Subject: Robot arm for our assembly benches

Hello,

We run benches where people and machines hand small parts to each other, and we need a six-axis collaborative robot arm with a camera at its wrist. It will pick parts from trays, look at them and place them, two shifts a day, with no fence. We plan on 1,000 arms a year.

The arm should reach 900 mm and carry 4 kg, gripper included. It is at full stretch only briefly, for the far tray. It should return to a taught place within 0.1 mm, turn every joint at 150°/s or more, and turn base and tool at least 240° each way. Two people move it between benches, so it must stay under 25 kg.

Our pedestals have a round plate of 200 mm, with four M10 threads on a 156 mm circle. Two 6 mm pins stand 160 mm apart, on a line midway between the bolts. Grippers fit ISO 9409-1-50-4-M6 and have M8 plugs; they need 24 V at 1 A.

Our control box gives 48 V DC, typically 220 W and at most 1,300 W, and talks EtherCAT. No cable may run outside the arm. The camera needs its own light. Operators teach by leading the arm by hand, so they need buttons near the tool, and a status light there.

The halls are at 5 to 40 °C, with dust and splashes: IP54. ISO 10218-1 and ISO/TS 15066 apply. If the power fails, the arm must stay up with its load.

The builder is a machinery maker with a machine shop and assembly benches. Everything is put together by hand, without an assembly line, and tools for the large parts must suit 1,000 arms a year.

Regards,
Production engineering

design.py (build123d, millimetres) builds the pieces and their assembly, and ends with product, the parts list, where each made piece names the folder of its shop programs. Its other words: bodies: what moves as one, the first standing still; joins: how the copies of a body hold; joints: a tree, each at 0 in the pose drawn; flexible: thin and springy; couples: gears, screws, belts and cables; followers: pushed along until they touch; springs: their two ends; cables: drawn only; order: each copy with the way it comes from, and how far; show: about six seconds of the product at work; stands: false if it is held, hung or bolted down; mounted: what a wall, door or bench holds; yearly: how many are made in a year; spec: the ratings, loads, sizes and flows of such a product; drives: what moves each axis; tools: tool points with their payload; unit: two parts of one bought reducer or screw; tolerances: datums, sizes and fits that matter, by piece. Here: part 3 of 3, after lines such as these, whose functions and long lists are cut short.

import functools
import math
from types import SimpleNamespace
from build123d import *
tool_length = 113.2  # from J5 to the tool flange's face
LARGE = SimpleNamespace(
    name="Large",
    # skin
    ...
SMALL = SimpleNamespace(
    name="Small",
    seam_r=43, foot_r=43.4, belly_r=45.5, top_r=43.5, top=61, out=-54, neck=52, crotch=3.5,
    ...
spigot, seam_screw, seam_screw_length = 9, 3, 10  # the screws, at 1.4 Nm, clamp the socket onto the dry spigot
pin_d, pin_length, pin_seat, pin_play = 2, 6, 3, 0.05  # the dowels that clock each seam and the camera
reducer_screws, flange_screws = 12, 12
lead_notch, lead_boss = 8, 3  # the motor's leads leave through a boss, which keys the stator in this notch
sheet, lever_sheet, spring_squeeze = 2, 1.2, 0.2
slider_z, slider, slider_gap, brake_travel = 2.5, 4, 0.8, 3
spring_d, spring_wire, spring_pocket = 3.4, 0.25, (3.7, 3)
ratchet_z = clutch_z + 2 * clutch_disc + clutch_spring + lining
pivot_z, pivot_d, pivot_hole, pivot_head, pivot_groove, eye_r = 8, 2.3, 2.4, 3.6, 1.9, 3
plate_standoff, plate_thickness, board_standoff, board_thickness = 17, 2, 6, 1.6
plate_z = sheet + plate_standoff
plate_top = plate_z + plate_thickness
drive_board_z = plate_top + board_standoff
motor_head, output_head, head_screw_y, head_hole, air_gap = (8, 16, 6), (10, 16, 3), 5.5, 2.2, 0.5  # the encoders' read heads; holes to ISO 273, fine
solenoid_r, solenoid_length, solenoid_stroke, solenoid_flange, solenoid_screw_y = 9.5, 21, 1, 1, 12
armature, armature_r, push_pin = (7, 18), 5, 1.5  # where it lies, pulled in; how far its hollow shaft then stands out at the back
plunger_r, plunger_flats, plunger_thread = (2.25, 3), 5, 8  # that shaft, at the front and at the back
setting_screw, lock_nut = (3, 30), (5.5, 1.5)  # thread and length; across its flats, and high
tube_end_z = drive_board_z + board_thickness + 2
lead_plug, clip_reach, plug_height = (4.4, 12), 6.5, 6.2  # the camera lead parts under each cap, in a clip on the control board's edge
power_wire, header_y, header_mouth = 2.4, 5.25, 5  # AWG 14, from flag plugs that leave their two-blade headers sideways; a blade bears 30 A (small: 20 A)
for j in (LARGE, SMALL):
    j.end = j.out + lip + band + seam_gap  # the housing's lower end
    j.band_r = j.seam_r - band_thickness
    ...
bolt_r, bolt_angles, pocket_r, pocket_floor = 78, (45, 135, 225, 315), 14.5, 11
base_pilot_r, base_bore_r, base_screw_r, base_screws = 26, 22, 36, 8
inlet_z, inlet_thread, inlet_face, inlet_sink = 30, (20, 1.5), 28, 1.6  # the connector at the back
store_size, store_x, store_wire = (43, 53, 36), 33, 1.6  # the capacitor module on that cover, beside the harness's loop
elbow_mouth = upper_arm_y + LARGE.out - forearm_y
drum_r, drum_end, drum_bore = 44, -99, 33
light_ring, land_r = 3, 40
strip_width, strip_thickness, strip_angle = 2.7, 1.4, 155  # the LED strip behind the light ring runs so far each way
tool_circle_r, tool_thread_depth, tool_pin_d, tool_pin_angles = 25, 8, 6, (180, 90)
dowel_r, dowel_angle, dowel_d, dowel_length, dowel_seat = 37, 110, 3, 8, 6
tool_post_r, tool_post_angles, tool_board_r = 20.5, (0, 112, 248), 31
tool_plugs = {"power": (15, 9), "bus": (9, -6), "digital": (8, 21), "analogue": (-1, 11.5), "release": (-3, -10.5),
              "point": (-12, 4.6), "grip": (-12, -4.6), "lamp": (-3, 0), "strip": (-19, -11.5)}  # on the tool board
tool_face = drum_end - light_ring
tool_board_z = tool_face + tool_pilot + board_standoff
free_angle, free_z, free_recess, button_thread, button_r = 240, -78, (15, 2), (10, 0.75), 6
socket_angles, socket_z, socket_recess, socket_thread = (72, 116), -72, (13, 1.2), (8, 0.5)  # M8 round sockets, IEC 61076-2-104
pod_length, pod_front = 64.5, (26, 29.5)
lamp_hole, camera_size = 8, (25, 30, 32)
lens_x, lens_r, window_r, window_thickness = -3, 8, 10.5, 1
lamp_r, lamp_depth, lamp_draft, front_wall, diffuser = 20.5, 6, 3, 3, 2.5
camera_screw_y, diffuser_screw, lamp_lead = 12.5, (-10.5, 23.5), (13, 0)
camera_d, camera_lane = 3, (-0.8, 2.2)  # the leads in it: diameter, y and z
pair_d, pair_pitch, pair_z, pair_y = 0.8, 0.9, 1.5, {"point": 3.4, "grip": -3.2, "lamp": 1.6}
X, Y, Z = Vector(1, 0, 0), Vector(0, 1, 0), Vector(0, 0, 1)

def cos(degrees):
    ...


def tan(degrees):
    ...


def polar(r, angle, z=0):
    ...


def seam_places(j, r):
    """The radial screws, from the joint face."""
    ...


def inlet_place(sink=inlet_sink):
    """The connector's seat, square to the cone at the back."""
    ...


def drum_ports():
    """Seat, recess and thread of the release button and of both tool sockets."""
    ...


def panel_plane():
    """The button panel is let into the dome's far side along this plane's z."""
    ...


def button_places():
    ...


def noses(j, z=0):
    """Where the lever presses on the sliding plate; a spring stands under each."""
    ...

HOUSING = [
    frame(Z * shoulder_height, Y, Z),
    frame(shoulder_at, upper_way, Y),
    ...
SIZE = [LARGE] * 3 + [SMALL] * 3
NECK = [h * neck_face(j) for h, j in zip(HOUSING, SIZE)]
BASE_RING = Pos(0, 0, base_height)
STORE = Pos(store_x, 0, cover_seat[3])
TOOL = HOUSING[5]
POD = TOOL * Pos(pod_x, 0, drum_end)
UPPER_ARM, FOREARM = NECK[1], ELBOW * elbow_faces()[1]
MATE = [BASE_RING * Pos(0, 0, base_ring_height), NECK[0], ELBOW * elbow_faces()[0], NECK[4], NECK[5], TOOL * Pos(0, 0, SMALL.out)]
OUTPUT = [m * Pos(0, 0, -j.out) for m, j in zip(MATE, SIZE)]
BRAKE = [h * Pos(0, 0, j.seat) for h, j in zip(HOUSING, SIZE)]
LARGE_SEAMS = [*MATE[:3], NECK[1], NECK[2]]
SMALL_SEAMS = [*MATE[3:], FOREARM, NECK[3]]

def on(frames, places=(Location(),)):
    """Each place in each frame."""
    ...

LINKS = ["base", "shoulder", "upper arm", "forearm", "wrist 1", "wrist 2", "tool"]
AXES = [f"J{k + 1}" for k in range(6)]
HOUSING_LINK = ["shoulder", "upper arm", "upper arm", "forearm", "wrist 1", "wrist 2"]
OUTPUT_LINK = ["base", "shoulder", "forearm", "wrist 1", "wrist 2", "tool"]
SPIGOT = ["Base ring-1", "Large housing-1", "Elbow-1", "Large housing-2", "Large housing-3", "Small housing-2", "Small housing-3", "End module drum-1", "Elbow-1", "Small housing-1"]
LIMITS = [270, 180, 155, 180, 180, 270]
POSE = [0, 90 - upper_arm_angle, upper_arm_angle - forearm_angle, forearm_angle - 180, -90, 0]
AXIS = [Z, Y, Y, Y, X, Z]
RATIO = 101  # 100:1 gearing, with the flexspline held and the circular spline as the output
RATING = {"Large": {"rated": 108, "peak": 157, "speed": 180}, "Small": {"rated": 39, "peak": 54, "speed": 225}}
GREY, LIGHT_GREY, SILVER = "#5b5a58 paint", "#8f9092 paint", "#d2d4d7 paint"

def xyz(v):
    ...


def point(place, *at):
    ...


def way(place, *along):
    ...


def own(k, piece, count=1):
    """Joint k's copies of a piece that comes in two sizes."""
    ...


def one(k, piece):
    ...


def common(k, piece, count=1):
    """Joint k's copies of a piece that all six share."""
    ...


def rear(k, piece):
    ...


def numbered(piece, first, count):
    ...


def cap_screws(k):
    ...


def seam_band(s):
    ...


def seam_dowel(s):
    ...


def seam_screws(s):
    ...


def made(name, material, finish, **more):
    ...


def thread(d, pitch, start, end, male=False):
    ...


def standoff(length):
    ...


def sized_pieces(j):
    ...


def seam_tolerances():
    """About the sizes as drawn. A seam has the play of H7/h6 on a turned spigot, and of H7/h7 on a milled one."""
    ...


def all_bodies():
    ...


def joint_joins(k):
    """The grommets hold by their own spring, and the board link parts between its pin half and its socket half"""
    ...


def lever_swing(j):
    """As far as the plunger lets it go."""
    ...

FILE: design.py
def joint_joints(k):
    j, name, link, axis = SIZE[k], AXES[k], HOUSING_LINK[k], way(HOUSING[k], 0, 0, 1)
    return [
        {"name": name, "type": "hinge", "on": LINKS[k], "moves": LINKS[k + 1], "at": point(HOUSING[k], 0, 0, j.race), "axis": xyz(AXIS[k]),
         "range": [round(-LIMITS[k] - POSE[k], 1), round(LIMITS[k] - POSE[k], 1)]},
        {"name": f"{name} rotor", "type": "hinge", "on": link, "moves": f"{name} rotor", "at": point(HOUSING[k], 0, 0, j.rear_bearing), "axis": xyz(AXIS[k])},
        # Drawn with the current on: the solenoid holds the catch down. Without it, the springs lift catch, lever and plunger.
        # Through the lever, springs and moving weight press on the plunger with 9.5 N at most, about half of what the hot coil holds.
        {"name": f"{name} brake plunger", "type": "slide", "on": link, "moves": f"{name} brake plunger", "at": point(BRAKE[k], j.plunger_x, 0, plate_z), "axis": axis,
         "range": [0, solenoid_stroke], "holds_by": "load"},
        {"name": f"{name} brake lever", "type": "hinge", "on": link, "moves": f"{name} brake lever", "at": point(BRAKE[k], j.pivot_x, 0, pivot_z), "axis": way(BRAKE[k], 0, -1, 0),
         "range": [0, round(lever_swing(j), 1)]},
        {"name": f"{name} brake slip", "type": "hinge", "on": f"{name} rotor", "moves": f"{name} brake ratchet", "at": point(BRAKE[k], 0, 0, ratchet_z), "axis": axis,
         "holds_by": [own(k, "brake lining", 2)[0], one(k, "brake ratchet")]},
        {"name": f"{name} brake catch", "type": "slide", "on": link, "moves": f"{name} brake catch", "at": point(BRAKE[k], 0, 0, slider_z), "axis": axis,
         "range": [0, brake_travel]},
    ]


def put(names, place, along=(0, 0, 1), travel=150, **more):
    return {"put": [names] if isinstance(names, str) else names, "from": way(place, *along), "travel": travel, **more}


def pinned(piece):
    """A piece, and the dowels that are pressed in beside its spigots."""
    return [{"put": [piece]}, *[put(seam_dowel(s), face, travel=15) for s, face in enumerate(LARGE_SEAMS + SMALL_SEAMS) if SPIGOT[s] == piece]]


def grommet_steps(k):
    return put(one(k, "grommet"), HOUSING[k], travel=60), put(rear(k, "grommet"), OUTPUT[k], (0, 0, -1), 20)


def joint_steps(k):
    """One joint, built on the bench. A small one gets its grommets later."""
    j, name, h, o, below = SIZE[k], AXES[k], HOUSING[k], OUTPUT[k], (0, 0, -1)
    bearing = lambda pick: [pick(k, "bearing outer ring"), pick(k, "bearing inner ring")]
    discs, linings = own(k, "clutch disc", 3), own(k, "brake lining", 2)
    group = lambda title, *steps: {"group": f"{name} {title}", "steps": list(steps)}
    top_grommet, rear_grommet = [[step] if j is LARGE else [] for step in grommet_steps(k)]
    return group(
        "joint",
        *pinned(one(k, "housing")),
        put(one(k, "stator"), h, below),
        group("drive unit",
              {"put": [one(k, "flexspline"), one(k, "circular spline"), one(k, "wave generator")]},
              group("cover", {"put": own(k, "input cover")}, put(bearing(rear), h, below, 20), put(one(k, "cover seal"), h, below, 20)),
              put(f"@{name} cover", h, travel=60),
              put(one(k, "motor shaft"), h, travel=60), put(one(k, "rotor"), h, travel=80), put(bearing(one), h, below, 40)),
        put(f"@{name} drive unit", h, below),
        put(own(k, "reducer screw", reducer_screws), h, below, 60), put(one(k, "seam seal"), h, below, 20),
        group("output",
              {"put": own(k, "output flange")},
              put(one(k, "cable tube"), o, travel=40), *rear_grommet, put(one(k, "wave washer"), o), put(one(k, "flange seal"), o)),
        put(f"@{name} output", h, below),
        put(own(k, "flange screw", flange_screws), h, below, 40),
        # The brake is riveted upside down: the springs stand in the sliding plate's pockets, and the ring plate is laid on them.
        group("brake",
              {"put": own(k, "brake sliding plate")},
              put(common(k, "Brake catch pin"), h, travel=15), put(common(k, "Brake spring", 2), h, below, 20), put(one(k, "brake ring plate"), h, below, 20),
              put(common(k, "Guide pin", 4), h, travel=20), put(one(k, "brake lever"), h, travel=20),
              put(common(k, "Lever pin"), h, (0, -1, 0), 25), put(common(k, "Lever clip"), h, travel=15)),
        put(f"@{name} brake", h, travel=90), put(common(k, "Plate standoff", 4), h, travel=90),
        group("lower lining", {"put": [discs[1]]}, put(linings[0], h, travel=10)),
        group("upper lining", {"put": [discs[2]]}, put(linings[1], h, below, 10)),
        *[put(piece, h, travel=90) for piece in (discs[0], one(k, "brake friction spring"), f"@{name} lower lining")],
        put(one(k, "brake ratchet"), h, travel=90),
        *[put(piece, h, travel=90) for piece in (f"@{name} upper lining", one(k, "motor encoder ring"), one(k, "circlip"))],
        group("sensors",
              {"put": own(k, "sensor plate")},
              put(common(k, "Motor encoder head"), h, below, 15), put(common(k, "Output encoder head"), h, travel=15), put(common(k, "Encoder screw", 2), h, travel=20),
              put(common(k, "Brake solenoid") + common(k, "Solenoid plunger"), h, travel=20), put(common(k, "Solenoid screw", 2), h, travel=30)),
        put(f"@{name} sensors", h, travel=80), put(common(k, "Brake setting screw"), h, travel=80), put(common(k, "Brake lock nut"), h, travel=60),
        group("output ring", {"put": own(k, "output encoder ring")}, put([one(k, "encoder bearing outer ring"), one(k, "encoder bearing inner ring")], h, below, 10)),
        put(f"@{name} output ring", h, travel=70), put(common(k, "Board standoff", 4), h, travel=70),
        group("drive", {"put": own(k, "drive board")}, put(one(k, "board link"), h, travel=20)),
        put(f"@{name} drive", h, travel=60),
        put(own(k, "control standoff", 4), h, travel=60), *top_grommet,
        group("control", {"put": own(k, "control board")}, put(common(k, "Plug clip"), h, (0, 1, 0), 5)), put(f"@{name} control", h, travel=60),
        put(common(k, "Board screw", 4), h, travel=40), put(own(k, "cap post", 2), h, travel=70),
        put(common(k, "Camera lead plug"), h, travel=40),
    )


def seam_steps(s):
    """The radial screws go in crosswise; then the band is stretched over them."""
    face, screws = (LARGE_SEAMS + SMALL_SEAMS)[s], seam_screws(s)
    places, n = on([face], seam_places(LARGE if s < 5 else SMALL, 0)), len(screws)
    crosswise = [i + far * n // 2 for i in range(n // 2) for far in (0, 1)]
    return [*[put(screws[i], places[i], travel=15) for i in crosswise], {"put": [seam_band(s)], "in_place": "opened"}]


def end_module_steps():
    below, ports = (0, 0, -1), on([TOOL], [port[0] for port in drum_ports()])
    return {"group": "end module", "steps": [
        *pinned("End module drum-1"), put(numbered("Camera dowel", 1, 2), TOOL, below, 25),
        *[put(name, place, travel=20) for name, place in zip(["Push button-1", "Tool socket-1", "Tool socket-2"], ports)],
        {"group": "camera head", "steps": [
            {"put": ["Camera head-1"]}, put(numbered("Camera dowel", 3, 2), TOOL, below, 10), put("Button panel-1", POD * panel_plane().location, travel=25),
            *[put(f"Push button-{n + 2}", POD * place, travel=20) for n, place in enumerate(button_places())]]},
        put("@camera head", TOOL, below, 70), {"put": ["Lead potting-1"], "in_place": "poured"}, put(numbered("Camera foot screw", 1, 2), TOOL, below, 25),
        put("Flange dowel-1", TOOL, below, 15), put("LED strip-1", TOOL, below, 20), put("Light ring-1", TOOL, below, 20),
        {"group": "tool flange", "steps": [
            {"put": ["Tool flange-1"]}, put(numbered("Board standoff", 25, 3), TOOL, travel=15), put("Tool board-1", TOOL, travel=15), put(numbered("Board screw", 25, 3), TOOL, travel=15)]},
        put("@tool flange", TOOL, below, 40), put(numbered("Tool flange screw", 1, 4), TOOL, below, 20),
        {"group": "camera front", "steps": [
            {"put": ["Camera shell-1"]}, put("Camera module-1", TOOL, travel=80), put("Lamp board-1", TOOL, below, 20), put(numbered("Camera screw", 1, 2), TOOL, below, 20),
            put("Diffuser-1", TOOL, below, 15), put("Diffuser screw-1", TOOL, below, 15), put("Camera window-1", TOOL, below, 10)]},
        put("@camera front", TOOL, below, 40), put(numbered("Camera shell screw", 1, 2), TOOL, below, 80),
    ]}


def whole_order():
    """From the base outward. Each run of the harness is fed through before its seam is closed, and the caps go on last.
    In the wrist the 48 V plug, 4.8 x 6.6 and 8.2 across its corners, passes the bare tube first; bus and camera leads follow, and then the slit grommets."""
    mate = lambda what, face, side, s: [put(what, face, (0, 0, side), 40), *seam_steps(s)]
    return [
        {"put": ["Base-1"]}, put("Base connector-1", inlet_place(), travel=25), put("Base dowel-1", BASE_RING, travel=15),
        {"group": "base ring", "steps": pinned("Base ring-1")}, put("@base ring", BASE_RING, travel=20), put(numbered("Base screw", 1, base_screws), BASE_RING, travel=30),
        joint_steps(0), *mate("@J1 joint", MATE[0], 1, 0),
        put("Base gasket-1", BASE_RING, (0, 0, -1), 20),
        {"group": "base cover", "steps": [{"put": ["Base cover-1"]}, put("Capacitor module-1", STORE, travel=40)]},
        put("@base cover", BASE_RING, (0, 0, -1), 60), put(numbered("Base cover screw", 1, 4), BASE_RING, (0, 0, -1), 20),
        joint_steps(1), *mate("@J2 joint", MATE[1], 1, 1),
        *mate("Upper arm-1", NECK[1], 1, 3),
        joint_steps(2), *mate("@J3 joint", NECK[2], -1, 4),
        {"group": "elbow", "steps": pinned("Elbow-1")}, *mate("@elbow", MATE[2], -1, 2),
        *mate("Forearm-1", FOREARM, 1, 8),
        joint_steps(3), *mate("@J4 joint", NECK[3], -1, 9), *grommet_steps(3),
        joint_steps(4), *mate("@J5 joint", MATE[3], -1, 5), *grommet_steps(4),
        joint_steps(5), *mate("@J6 joint", MATE[4], -1, 6), *grommet_steps(5),
        end_module_steps(), *mate("@end module", MATE[5], -1, 7),
        *[step for k in range(6) for step in (*[put(one(k, piece), HOUSING[k], travel=90) for piece in ("trim ring", "cap gasket", "cap")], put(cap_screws(k), HOUSING[k], travel=20))],
    ]


# ================================================================ Harness
# Where each wire lies: in a cable tube (as a share of the bore's radius), and how high above a neck's axis
LANES = {"0 V": ((0.03, 0.58), -2), "48 V": ((0.45, 0.35), -6), "bus": ((0.4, -0.2), 6), "camera": ((-0.4, -0.1), 2)}
bus_d, signal_d = 2.5, 1.3
# A large control board has its EtherCAT IN port toward the cable tube, a small one toward the neck. J3 is fed through its neck, so its two green leads cross.
CROSSED = 2
plug_axis, plug_mouth = 2.2, 2.4  # a signal plug's axis above its board, and its mouth from its middle
drive_top = drive_board_z + board_thickness

def cable(d, colour, corners):
    """A cable along a row of (body, point), with a bend of 3.25 diameters' radius at each corner."""
    through, radius = [], 3.25 * d
    for n, (body, at) in enumerate(corners):
        into, out = [(b[1] - a[1]).normalized() for a, b in (corners[max(n - 1, 0):][:2], corners[:n + 2][-2:])]
        turn = into.get_angle(out) / 2
        bend = [(at - into * radius * tan(turn), into), (at + out * radius * tan(turn), out)] if turn > 2 else [(at, out)]
        if turn > 20:
            bend.insert(1, (at + (out - into).normalized() * radius * (1 / cos(turn) - 1), (into + out).normalized()))
        through += [[body, xyz(p), xyz(heading)] for p, heading in bend]
    return {"d": d, "finish": f"{colour} rubber", "through": through}


def within(body, place, *points):
    return [(body, (place * Pos(*p)).position) for p in points]


def lane(k, wire):
    return [share * SIZE[k].tube_bore for share in LANES[wire][0]]


def up_tube(k, wire):
    """Out of joint k's grommet. The leads are torsion-rated and lie loose, with slack, from plug to plug: a joint's twist spreads over that whole run."""
    return within(HOUSING_LINK[k], BRAKE[k], (*lane(k, wire), tube_end_z))


def under_tube(k, wire, depth=5):
    return within(OUTPUT_LINK[k], HOUSING[k], (*lane(k, wire), SIZE[k].out - depth))


def tube_to_plug(k, wire):
    j, (x, y) = SIZE[k], lane(k, wire)
    level = j.control_board_z + board_thickness + plug_axis
    if wire == "camera":
        points = [(x, y, j.lead_plug_at[2]), Vector(j.lead_plug_at) - X * lead_plug[1] / 2]
    elif wire == "bus" and k == CROSSED:
        (u, v), arch = j.bus_plugs[1], level + 5.8 * bus_d
        points = [(x, y, arch), (u + 11, v + 8, arch), (u + 11, v, level), (u + plug_mouth, v, level)]
    elif wire == "bus":
        points = [(x, y, level), (j.bus_plugs[0][0], j.bus_plugs[0][1] + plug_mouth, level)]
    else:
        mouth = power_mouth(j, j.power_plugs[0], -1, wire, drive_top)
        points = [(x, y, mouth[2]), mouth]
    return up_tube(k, wire) + within(HOUSING_LINK[k], BRAKE[k], *points)


def blade_y(j, header, wire):
    """The 48 V blade is the one nearer the board's x axis."""
    return header[1] + math.copysign(j.blade_pitch / 2, header[1]) * (-1 if wire == "48 V" else 1)


def power_mouth(j, header, side, wire, board):
    """Where a wire leaves its flag plug."""
    return header[0] + side * header_mouth, blade_y(j, header, wire), board + j.header - power_wire


def plug_to_neck(k, wire):
    """Over the boards' flat edge, and down to the mouth of the neck."""
    j = SIZE[k]
    level, low, down = j.control_board_z + board_thickness + plug_axis, plate_z - 3, j.chord + 6.5
    if wire == "camera":
        points = [Vector(j.lead_plug_at) + X * lead_plug[1] / 2, (down, -7.5, j.lead_plug_at[2]), (down, -7.5, low)]
    elif wire == "bus" and k == CROSSED:
        x, y = j.bus_plugs[0]
        points = [(x, y + plug_mouth, level), (x, y + 11, level), (j.chord / 2, 0, level), (down, 0, level), (down, 0, low)]
    elif wire == "bus":
        x, y = j.bus_plugs[1]
        points = [(x + plug_mouth, y, level), (down, y, level), (down, -11.5, low)]
    else:
        x, y, z = power_mouth(j, j.power_plugs[1], 1, wire, drive_top)
        points = [(x, y, z), (j.chord + 3, y, z), (j.chord + 3, y, low)]
    return within(HOUSING_LINK[k], BRAKE[k], *points)


def in_neck(k, wire):
    return within(HOUSING_LINK[k], HOUSING[k], (SIZE[k].neck + 15, 0, LANES[wire][1]))


def trunk(wire):
    """A wire's seven runs: from the base's connector to J1, from joint to joint, and from J6 into the end module."""
    back, (x, y), z = lambda run: run[::-1], lane(0, wire), 20 + 0.7 * LANES[wire][1]
    tube, neck = [[run(k, wire) for k in range(6)] for run in (tube_to_plug, plug_to_neck)]
    return [
        within("base", inlet_place(), (x, y, -12), (x, y, -28)) + within("base", Location(), (-40, 10, z), (-20, -35, z), (-y, x, z)) + tube[0],  # a slack loop in the base
        neck[0] + under_tube(1, wire) + tube[1],
        neck[1] + in_neck(1, wire) + in_neck(2, wire) + back(neck[2]),
        back(tube[2]) + under_tube(2, wire, elbow_mouth + LANES[wire][1]) + in_neck(3, wire) + back(neck[3]),
        back(tube[3]) + under_tube(3, wire) + back(neck[4]),
        back(tube[4]) + under_tube(4, wire) + back(neck[5]),
        back(tube[5]) + under_tube(5, wire),
    ]


def trunk_cables():
    cables, board = [], tool_board_z + board_thickness
    for wire, colour in (("48 V", "red"), ("0 V", "black"), ("bus", "green")):
        runs, mouth = trunk(wire), power_mouth(SMALL, tool_plugs["power"], -1, wire, board)
        end = [(*tool_plugs["bus"], board + 17), (*tool_plugs["bus"], board + 4)] if wire == "bus" else [(*lane(5, wire), mouth[2]), mouth]
        runs[-1] += within("tool", TOOL, *end)
        cables += [cable(bus_d if wire == "bus" else power_wire, colour, run) for run in runs]
    notch, runs, (y, z) = 5 - tool_board_r, trunk("camera"), camera_lane
    runs[-1] += within("tool", TOOL, (notch, y, board + 13), (notch, y, drum_end + z))
    runs[-1] += within("tool", POD, (4, y, z), (4, y, lamp_depth + front_wall + camera_size[2] - pod_length))
    return [*cables, *[cable(camera_d, "grey", run) for run in runs]]


def store_leads():
    """From the base connector's 48 V contacts over the capacitor module; long enough to plug in while the cover still hangs below the base."""
    top = store_size[2]
    return [cable(store_wire, colour, within("base", inlet_place(), (x, y, -12), (x, y, -20)) + within("base", STORE, (u, 36, top + 7), (u, -10, top + 7), (u, -10, top)))
            for colour, x, y, u in (("red", 6.5, 0.7, -13), ("black", 4.2, -5.5, -16))]


def joint_leads(k):
    """Motor, brake and encoders, each to its plug."""
    j, lead = SIZE[k], lambda d, colour, *points: cable(d, colour, within(HOUSING_LINK[k], BRAKE[k], *points))
    cables, level, face = [], j.control_board_z + board_thickness + plug_axis, j.head_x + motor_head[0] / 2
    for side, colour in ((1, "red"), (0, "yellow"), (-1, "blue")):
        d, (x, y) = j.motor_wire, j.motor_plug
        start = polar(j.throat_r + 1, j.lead_angle) + polar(side * (d + 0.1), j.lead_angle + 90)
        cables.append(lead(d, colour, (start.X, start.Y, lead_boss - j.web), (start.X, start.Y, 9), (j.chord + 3.5, y + 3.5 * side, drive_top + 2.6), (x + 5, y + 3.5 * side, drive_top + 2.6)))
    for side, colour in ((-1, "red"), (1, "black")):
        x, y = j.brake_plug[0] + 0.6 * side, j.brake_plug[1] - plug_mouth
        cables.append(lead(0.8, colour, (x, solenoid_r - 0.2, drive_top + 4.5), (x, solenoid_r + 1.5, drive_top + 4.5), (x, y - 2, drive_top + plug_axis), (x, y, drive_top + plug_axis)))
    (x0, y0), (x1, y1), down = *j.encoder_plugs, j.chord + 4
    upper, lower = plate_top + output_head[2] / 2, plate_z - motor_head[2] / 2
    cables.append(lead(signal_d, "grey", (face, 4, upper), (down, 4, upper), (down, 4, level), (x0, 4, level), (x0, y0 - plug_mouth, level)))
    return [*cables, lead(signal_d, "grey", (face, 6.5, lower), (down, 6.5, lower), (down + 0.5, y1, level), (x1 + plug_mouth, y1, level))]


def tool_leads():
    """Sockets, buttons, lamp and LED strip, each to its plug on the tool board."""
    top, notch = tool_board_z + board_thickness + 4, 7 - tool_board_r

    def to_port(place, plug, across=0):
        back, (x, y) = (place * Pos(0, across, -11)).position, tool_plugs[plug]
        return within("tool", TOOL, tuple(back), (x + across, y, back.Z), (x + across, y, top))

    def to_pod(plug, across, x, y):
        u, v = tool_plugs[plug]
        return within("tool", TOOL, (u + across, v, top), (u + across, v, top + 6), (notch, y, top + 6), (notch, y, drum_end + pair_z)) + within("tool", POD, (x, y, pair_z))

    release, digital, analogue = [port[0] for port in drum_ports()]
    cables = [cable(2.6, "black", to_port(digital, "digital")), cable(1.8, "black", to_port(analogue, "analogue"))]
    end, (u, v), gap = polar(land_r + strip_thickness / 2, -strip_angle, tool_face + light_ring / 2), tool_plugs["strip"], -tool_board_r - 0.3
    cables.append(cable(1, "white", within("tool", TOOL, tuple(end), (end.X - 1, v - 1, end.Z), (gap, v, end.Z + 0.8), (gap, v, top + 6), (u, v, top + 6), (u, v, top))))
    for side, colour in ((-0.5, "white"), (0.5, "black")):
        cables.append(cable(pair_d, colour, to_port(release, "release", side)))
        for plug, x, place in zip(("point", "grip"), (10, 7), button_places()):
            cables.append(cable(pair_d, colour, to_pod(plug, side, x, pair_y[plug] + pair_pitch * side) + within("tool", POD * place, (side, 0, -18), (side, 0, -11))))
        x, y = lamp_lead[0], pair_y["lamp"] + pair_pitch * side
        cables.append(cable(pair_d, colour, to_pod("lamp", side, x, y) + within("tool", POD, (x, side, lamp_depth + 2.8 - pod_length))))
    return cables


def all_cables():
    return [*trunk_cables(), *store_leads(), *[lead for k in range(6) for lead in joint_leads(k)], *tool_leads()]


solenoid = {"bought": "tubular push solenoid 19 x 21, flanged, flat face, hollow shaft tapped M3, 24 V 4 W, class F, holds 30 N cold and 18 N at 100 C", "material": "steel", "finish": "zinc steel"}

product = {
    "name": "Six-axis collaborative robot arm with wrist camera",
    "yearly": 1000,
    "pieces": {
        **made("Base", "aluminium A356", LIGHT_GREY),
        **made("Base ring", "aluminium 6061-T6", "chrome"),
        **made("Base cover", "aluminium 5052-H32", "aluminium"),
        **made("Base gasket", "foam", "#3a3a3a rubber"),
        **made("Upper arm", "aluminium A356", GREY),
        **made("Elbow", "aluminium A356", LIGHT_GREY),
        **made("Forearm", "aluminium A356", GREY),
        **sized_pieces(LARGE),
        **sized_pieces(SMALL),
        **made("Lever pin", "cold-heading steel C10C", "zinc steel"),
        **made("Guide pin", "case-hardening steel 16MnCr5", "blackened steel", set=True),
        **made("Brake catch pin", "case-hardening steel 16MnCr5", "blackened steel", set=True),
        **made("Brake spring", "stainless steel 304", "stainless steel"),
        **made("End module drum", "aluminium 6061-T6", "aluminium"),
        **made("Light ring", "PC", "#dfe5ea plastic"),
        **made("Tool flange", "aluminium 6061-T6", "aluminium"),
        **made("Tool board", "FR4", "green"),
        **made("Camera head", "aluminium A356", SILVER),
        **made("Button panel", "aluminium A380", SILVER),
        **made("Camera shell", "aluminium A356", SILVER),
        **made("Lamp board", "FR4", "white"),
        **made("Diffuser", "PC", "white plastic"),
        "Base screw": {"bought": "ISO4762 M5x16"},
        "Base cover screw": {"bought": "ISO10642 M3x8"},
        "Seam screw": {"bought": f"ISO10642 M{seam_screw}x{seam_screw_length}"},
        "Cap screw": {"bought": "ISO4762 M3x8", "finish": "blackened steel"},
        "Board screw": {"bought": "ISO4762 M3x6"},
        "Encoder screw": {"bought": "ISO4762 M2x8"},
        "Solenoid screw": {"bought": "ISO4762 M2x4"},
        "Tool flange screw": {"bought": "ISO4762 M3x8", "finish": "blackened steel"},
        "Camera foot screw": {"bought": "ISO4762 M3x12"},
        "Camera shell screw": {"bought": "ISO4762 M3x10"},
        "Camera screw": {"bought": "ISO4762 M2x8"},
        "Diffuser screw": {"bought": "ISO4762 M2x6", "finish": "blackened steel"},
        **{name: {"bought": f"ISO2338 {dowel_d}x{dowel_length}"} for name in ("Base dowel", "Flange dowel")},
        **{name: {"bought": f"ISO2338 {pin_d}x{pin_length}"} for name in ("Seam dowel", "Camera dowel")},
        "Lever clip": {"bought": f"DIN6799 {pivot_groove}", "finish": "blackened steel", "flexible": True},
        "Plate standoff": standoff(plate_standoff),
        "Board standoff": standoff(board_standoff),
        "Brake solenoid": {**solenoid, "grams": 32},
        "Solenoid plunger": {**solenoid, "grams": 7, "threads": [thread(setting_screw[0], 0.5, Z * (solenoid_length + push_pin), Z * (solenoid_length + push_pin - plunger_thread))]},
        "Brake setting screw": {"bought": f"socket set screw M{setting_screw[0]}x{setting_screw[1]} with ball point, A2", "material": "stainless steel", "finish": "stainless steel", "grams": 1.3,
                                "threads": [thread(setting_screw[0], 0.5, Z * setting_screw[1], Z * 1.5, True)]},
        "Brake lock nut": {"bought": f"ISO4035 M{setting_screw[0]}"},
        "Motor encoder head": {"bought": "incremental encoder read head, 3.3 V", "material": "aluminium", "finish": "black", "grams": 1.5,
                               "threads": [thread(2, 0.4, Vector(0, y, motor_head[2]), Y * y) for y in (head_screw_y, -head_screw_y)]},
        "Output encoder head": {"bought": "absolute encoder read head with battery-free turn counter, SPI, 3.3 V", "material": "aluminium", "finish": "black", "grams": 1.5},
        "Push button": {"bought": "sealed push button switch M10, 24 V 0.1 A", "material": "stainless steel", "finish": "chrome", "grams": 4,
                        "threads": [thread(*button_thread, Z * 0, Z * -7, True)]},
        "Tool socket": {"bought": "M8 round socket with cap, 30 V 1.5 A", "material": "brass", "finish": "black", "grams": 5, "threads": [thread(*socket_thread, Z * 0, Z * -8, True)]},
        "Base connector": {"bought": "hybrid round connector M23, 48 V 30 A, with data contacts", "material": "brass", "finish": "nickel", "grams": 45,
                           "threads": [thread(*inlet_thread, Z * 0, Z * -8, True)]},
        "Capacitor module": {"bought": f"double-layer capacitor module 0.5 F, 54 V, {' x '.join(map(str, store_size))}, with soft start and fuse", "material": "PA6", "finish": "black plastic", "grams": 100},
        "Camera lead plug": {"bought": "latching inline plug and socket for a USB lead, 4.4 x 12", "material": "PA6", "finish": "black plastic", "grams": 0.5},
        "Plug clip": {"bought": "edge clip with cable cradle, for a 1.6 mm board", "material": "PA6", "finish": "black plastic", "grams": 0.1, "flexible": True},
        "LED strip": {"bought": f"addressable RGB LED strip {strip_width} mm, self-adhesive, 3.3 V 0.25 A", "material": "silicone", "finish": "white plastic", "grams": 1},
        "Lead potting": {"bought": "silicone sealant", "material": "silicone", "finish": "#3a3a3a rubber", "grams": 0.4},
        "Camera module": {"bought": "colour camera 5 MP, autofocus, USB, 5 V 1.5 W", "material": "aluminium", "finish": "black", "grams": 45,
                          "threads": [thread(2, 0.4, Y * y, Vector(0, y, 5)) for y in (camera_screw_y, -camera_screw_y)]},
        "Camera window": {"bought": f"coated glass window {2 * window_r:g} x {window_thickness}", "material": "glass", "finish": "clear", "grams": 0.9},
    },
    "bodies": all_bodies(),
    # Screws into metal carry a locking patch.
    # The plain faces of the seams, the base ring, the light ring and the camera pod are laid in liquid gasket, which isn't drawn
    "joins": [
        *[join for k in range(6) for join in joint_joins(k)],
        *[[seam_band(s), seat, "press"] for s, seat in enumerate([*[one(k, "output flange") for k in range(3)], "Upper arm-1", "Upper arm-1",
                                                                  *[one(k, "output flange") for k in range(3, 6)], "Forearm-1", "Forearm-1"])],
        *[[seam_dowel(s), seat, "press"] for s, seat in enumerate(SPIGOT)], ["Base dowel-1", "Base-1", "press"], ["Base gasket-1", "Base-1", "glue"], ["Capacitor module-1", "Base cover-1", "glue"],
        *[[f"Camera dowel-{n + 1}", "End module drum-1" if n < 2 else "Camera head-1", "press"] for n in range(4)], ["LED strip-1", "End module drum-1", "glue"],
        ["Flange dowel-1", "End module drum-1", "press"], ["Button panel-1", "Camera head-1", "glue"], ["Camera window-1", "Diffuser-1", "glue"],
        ["Lead potting-1", "Camera head-1", "glue"],
    ],
    "joints": [joint for k in range(6) for joint in joint_joints(k)],
    "couples": [{"follows": f"{name} rotor", "drive": name, "ratio": RATIO if HOUSING_LINK[k] == LINKS[k] else -RATIO,
                 "between": [one(k, "wave generator"), one(k, "circular spline" if HOUSING_LINK[k] == LINKS[k] else "flexspline")], "unit": True} for k, name in enumerate(AXES)],
    "followers": [follower for k, name in enumerate(AXES) for follower in (
        {"joint": f"{name} brake lever", "between": [one(k, "brake lever"), *common(k, "Brake setting screw")], "toward": 1},
        {"joint": f"{name} brake catch", "between": [one(k, "brake sliding plate"), one(k, "brake lever")], "toward": 1})],
    "springs": [{"copy": spring, "from": [HOUSING_LINK[k], point(BRAKE[k], *at)], "to": [f"{AXES[k]} brake catch", point(BRAKE[k], at.X, at.Y, slider_z + spring_pocket[1])]}
                for k in range(6) for spring, at in zip(common(k, "Brake spring", 2), noses(SIZE[k], sheet))],
    "drives": [{"joint": name, "by": [one(k, "stator"), one(k, "rotor")], **RATING[SIZE[k].name], "brake": True} for k, name in enumerate(AXES)],
    "tools": [{"on": "Tool flange-1", "at": point(TOOL, 0, 0, -tool_length), "payload_kg": 4}],
    # Rails
    #   48 V, 27 A at peak, from the control box: base connector, then the red and black AWG 14 pair from each drive board to the next, and on to the tool board.
    #   The box holds its 20 A fuse and the braking resistor, and shares the current out among the axes. The connector's shell earths the arm.
    #   The capacitor module lies across the pair at the base connector. It charges at 1 A, then joins the rail directly, and feeds the arm when the box doesn't.
    #   With the contactors open it also takes up the braking energy: 44 J from full speed at full stretch lift it to 50 V.
    #   Before a brake is freed, the box opens its contactors for a moment, and the drives load the module and watch its voltage.
    #   Each board takes its share through a fuse of its own: 15 A (large), 7 A (small), 2 A (tool).
    #   12 V, 0.5 A: made on each drive board, for the gates. 3.3 V, 0.6 A: made from it, and fed through the board link to control board and encoders.
    #   24 V, 1.5 A, and 3.3 V, 0.6 A: made on the tool board. The sockets have a resettable fuse, and outputs and lamp a short-circuit-proof driver.
    #   5 V, 0.5 A: from the control box, in the camera's own lead. RUN, 12 V, 30 mA: from the box's safety relay, on the fifth core of the green lead.
    # Loads and inputs
    #   Motors: the three-phase bridge of the joint's drive board (large 18 A, small 8 A at peak), by the red, yellow and blue leads.
    #   Brakes: two switches in series on the drive board, by the solenoid's two leads: 48 V for 0.2 s, then pulsed to 24 V. Without current the catch falls in.
    #   Encoders: the control board's timer input (motor) and SPI port (output), by the two grey leads, on plugs of four and six ways; the bus has five. The output head counts turns without current too.
    #   Commands: EtherCAT, in the green lead from each control board's OUT port to the next one's IN port, and on to the tool board.
    #   Buttons, sockets, lamp and LED strip: the tool board, by their black and white leads. Camera: the control box, by the grey USB lead, which plugs together under each cap.
    #   Stop button: on the control box's hand stick. The drives brake to a standstill; after 0.5 s the safety relay drops RUN
    #   and opens the contactors of the 48 V. A power failure does both at once. Without RUN each drive board shuts its brake coil off at once, and two timers in series
    #   shut its gate drivers off 0.5 s later, all without the processors. In between, the drive lets its joint down on the capacitor module's current until the catch bears.
    "cables": all_cables(),
    "tolerances": seam_tolerances(),
    "order": whole_order(),
    "stands": False,
    "mounted": ["Base-1"],
    "show": [
        {"move": {"J2": -55, "J3": 60, "J4": -5}, "seconds": 1.2},
        {"move": {"J1": 140, "J2": -100, "J3": 60, "J4": 40, "J6": 90}, "seconds": 1.4},
        {"light": True, "seconds": 0.4},
        {"move": {"J2": -115, "J3": 55, "J4": 60}, "seconds": 0.7},
        {"move": {"J1": -135, "J2": -70, "J3": 85, "J4": -15, "J5": 90, "J6": -180}, "seconds": 1.9},
        {"move": {name: 0 for name in AXES}, "seconds": 1.4},
    ],
    "spec": {"grams": 22700, "volts": 48, "watts": 220, "ip": 54, "mates": [["Base-1", f"PCD {2 * bolt_r}"], ["Tool flange-1", f"PCD {2 * tool_circle_r}"]]},
}
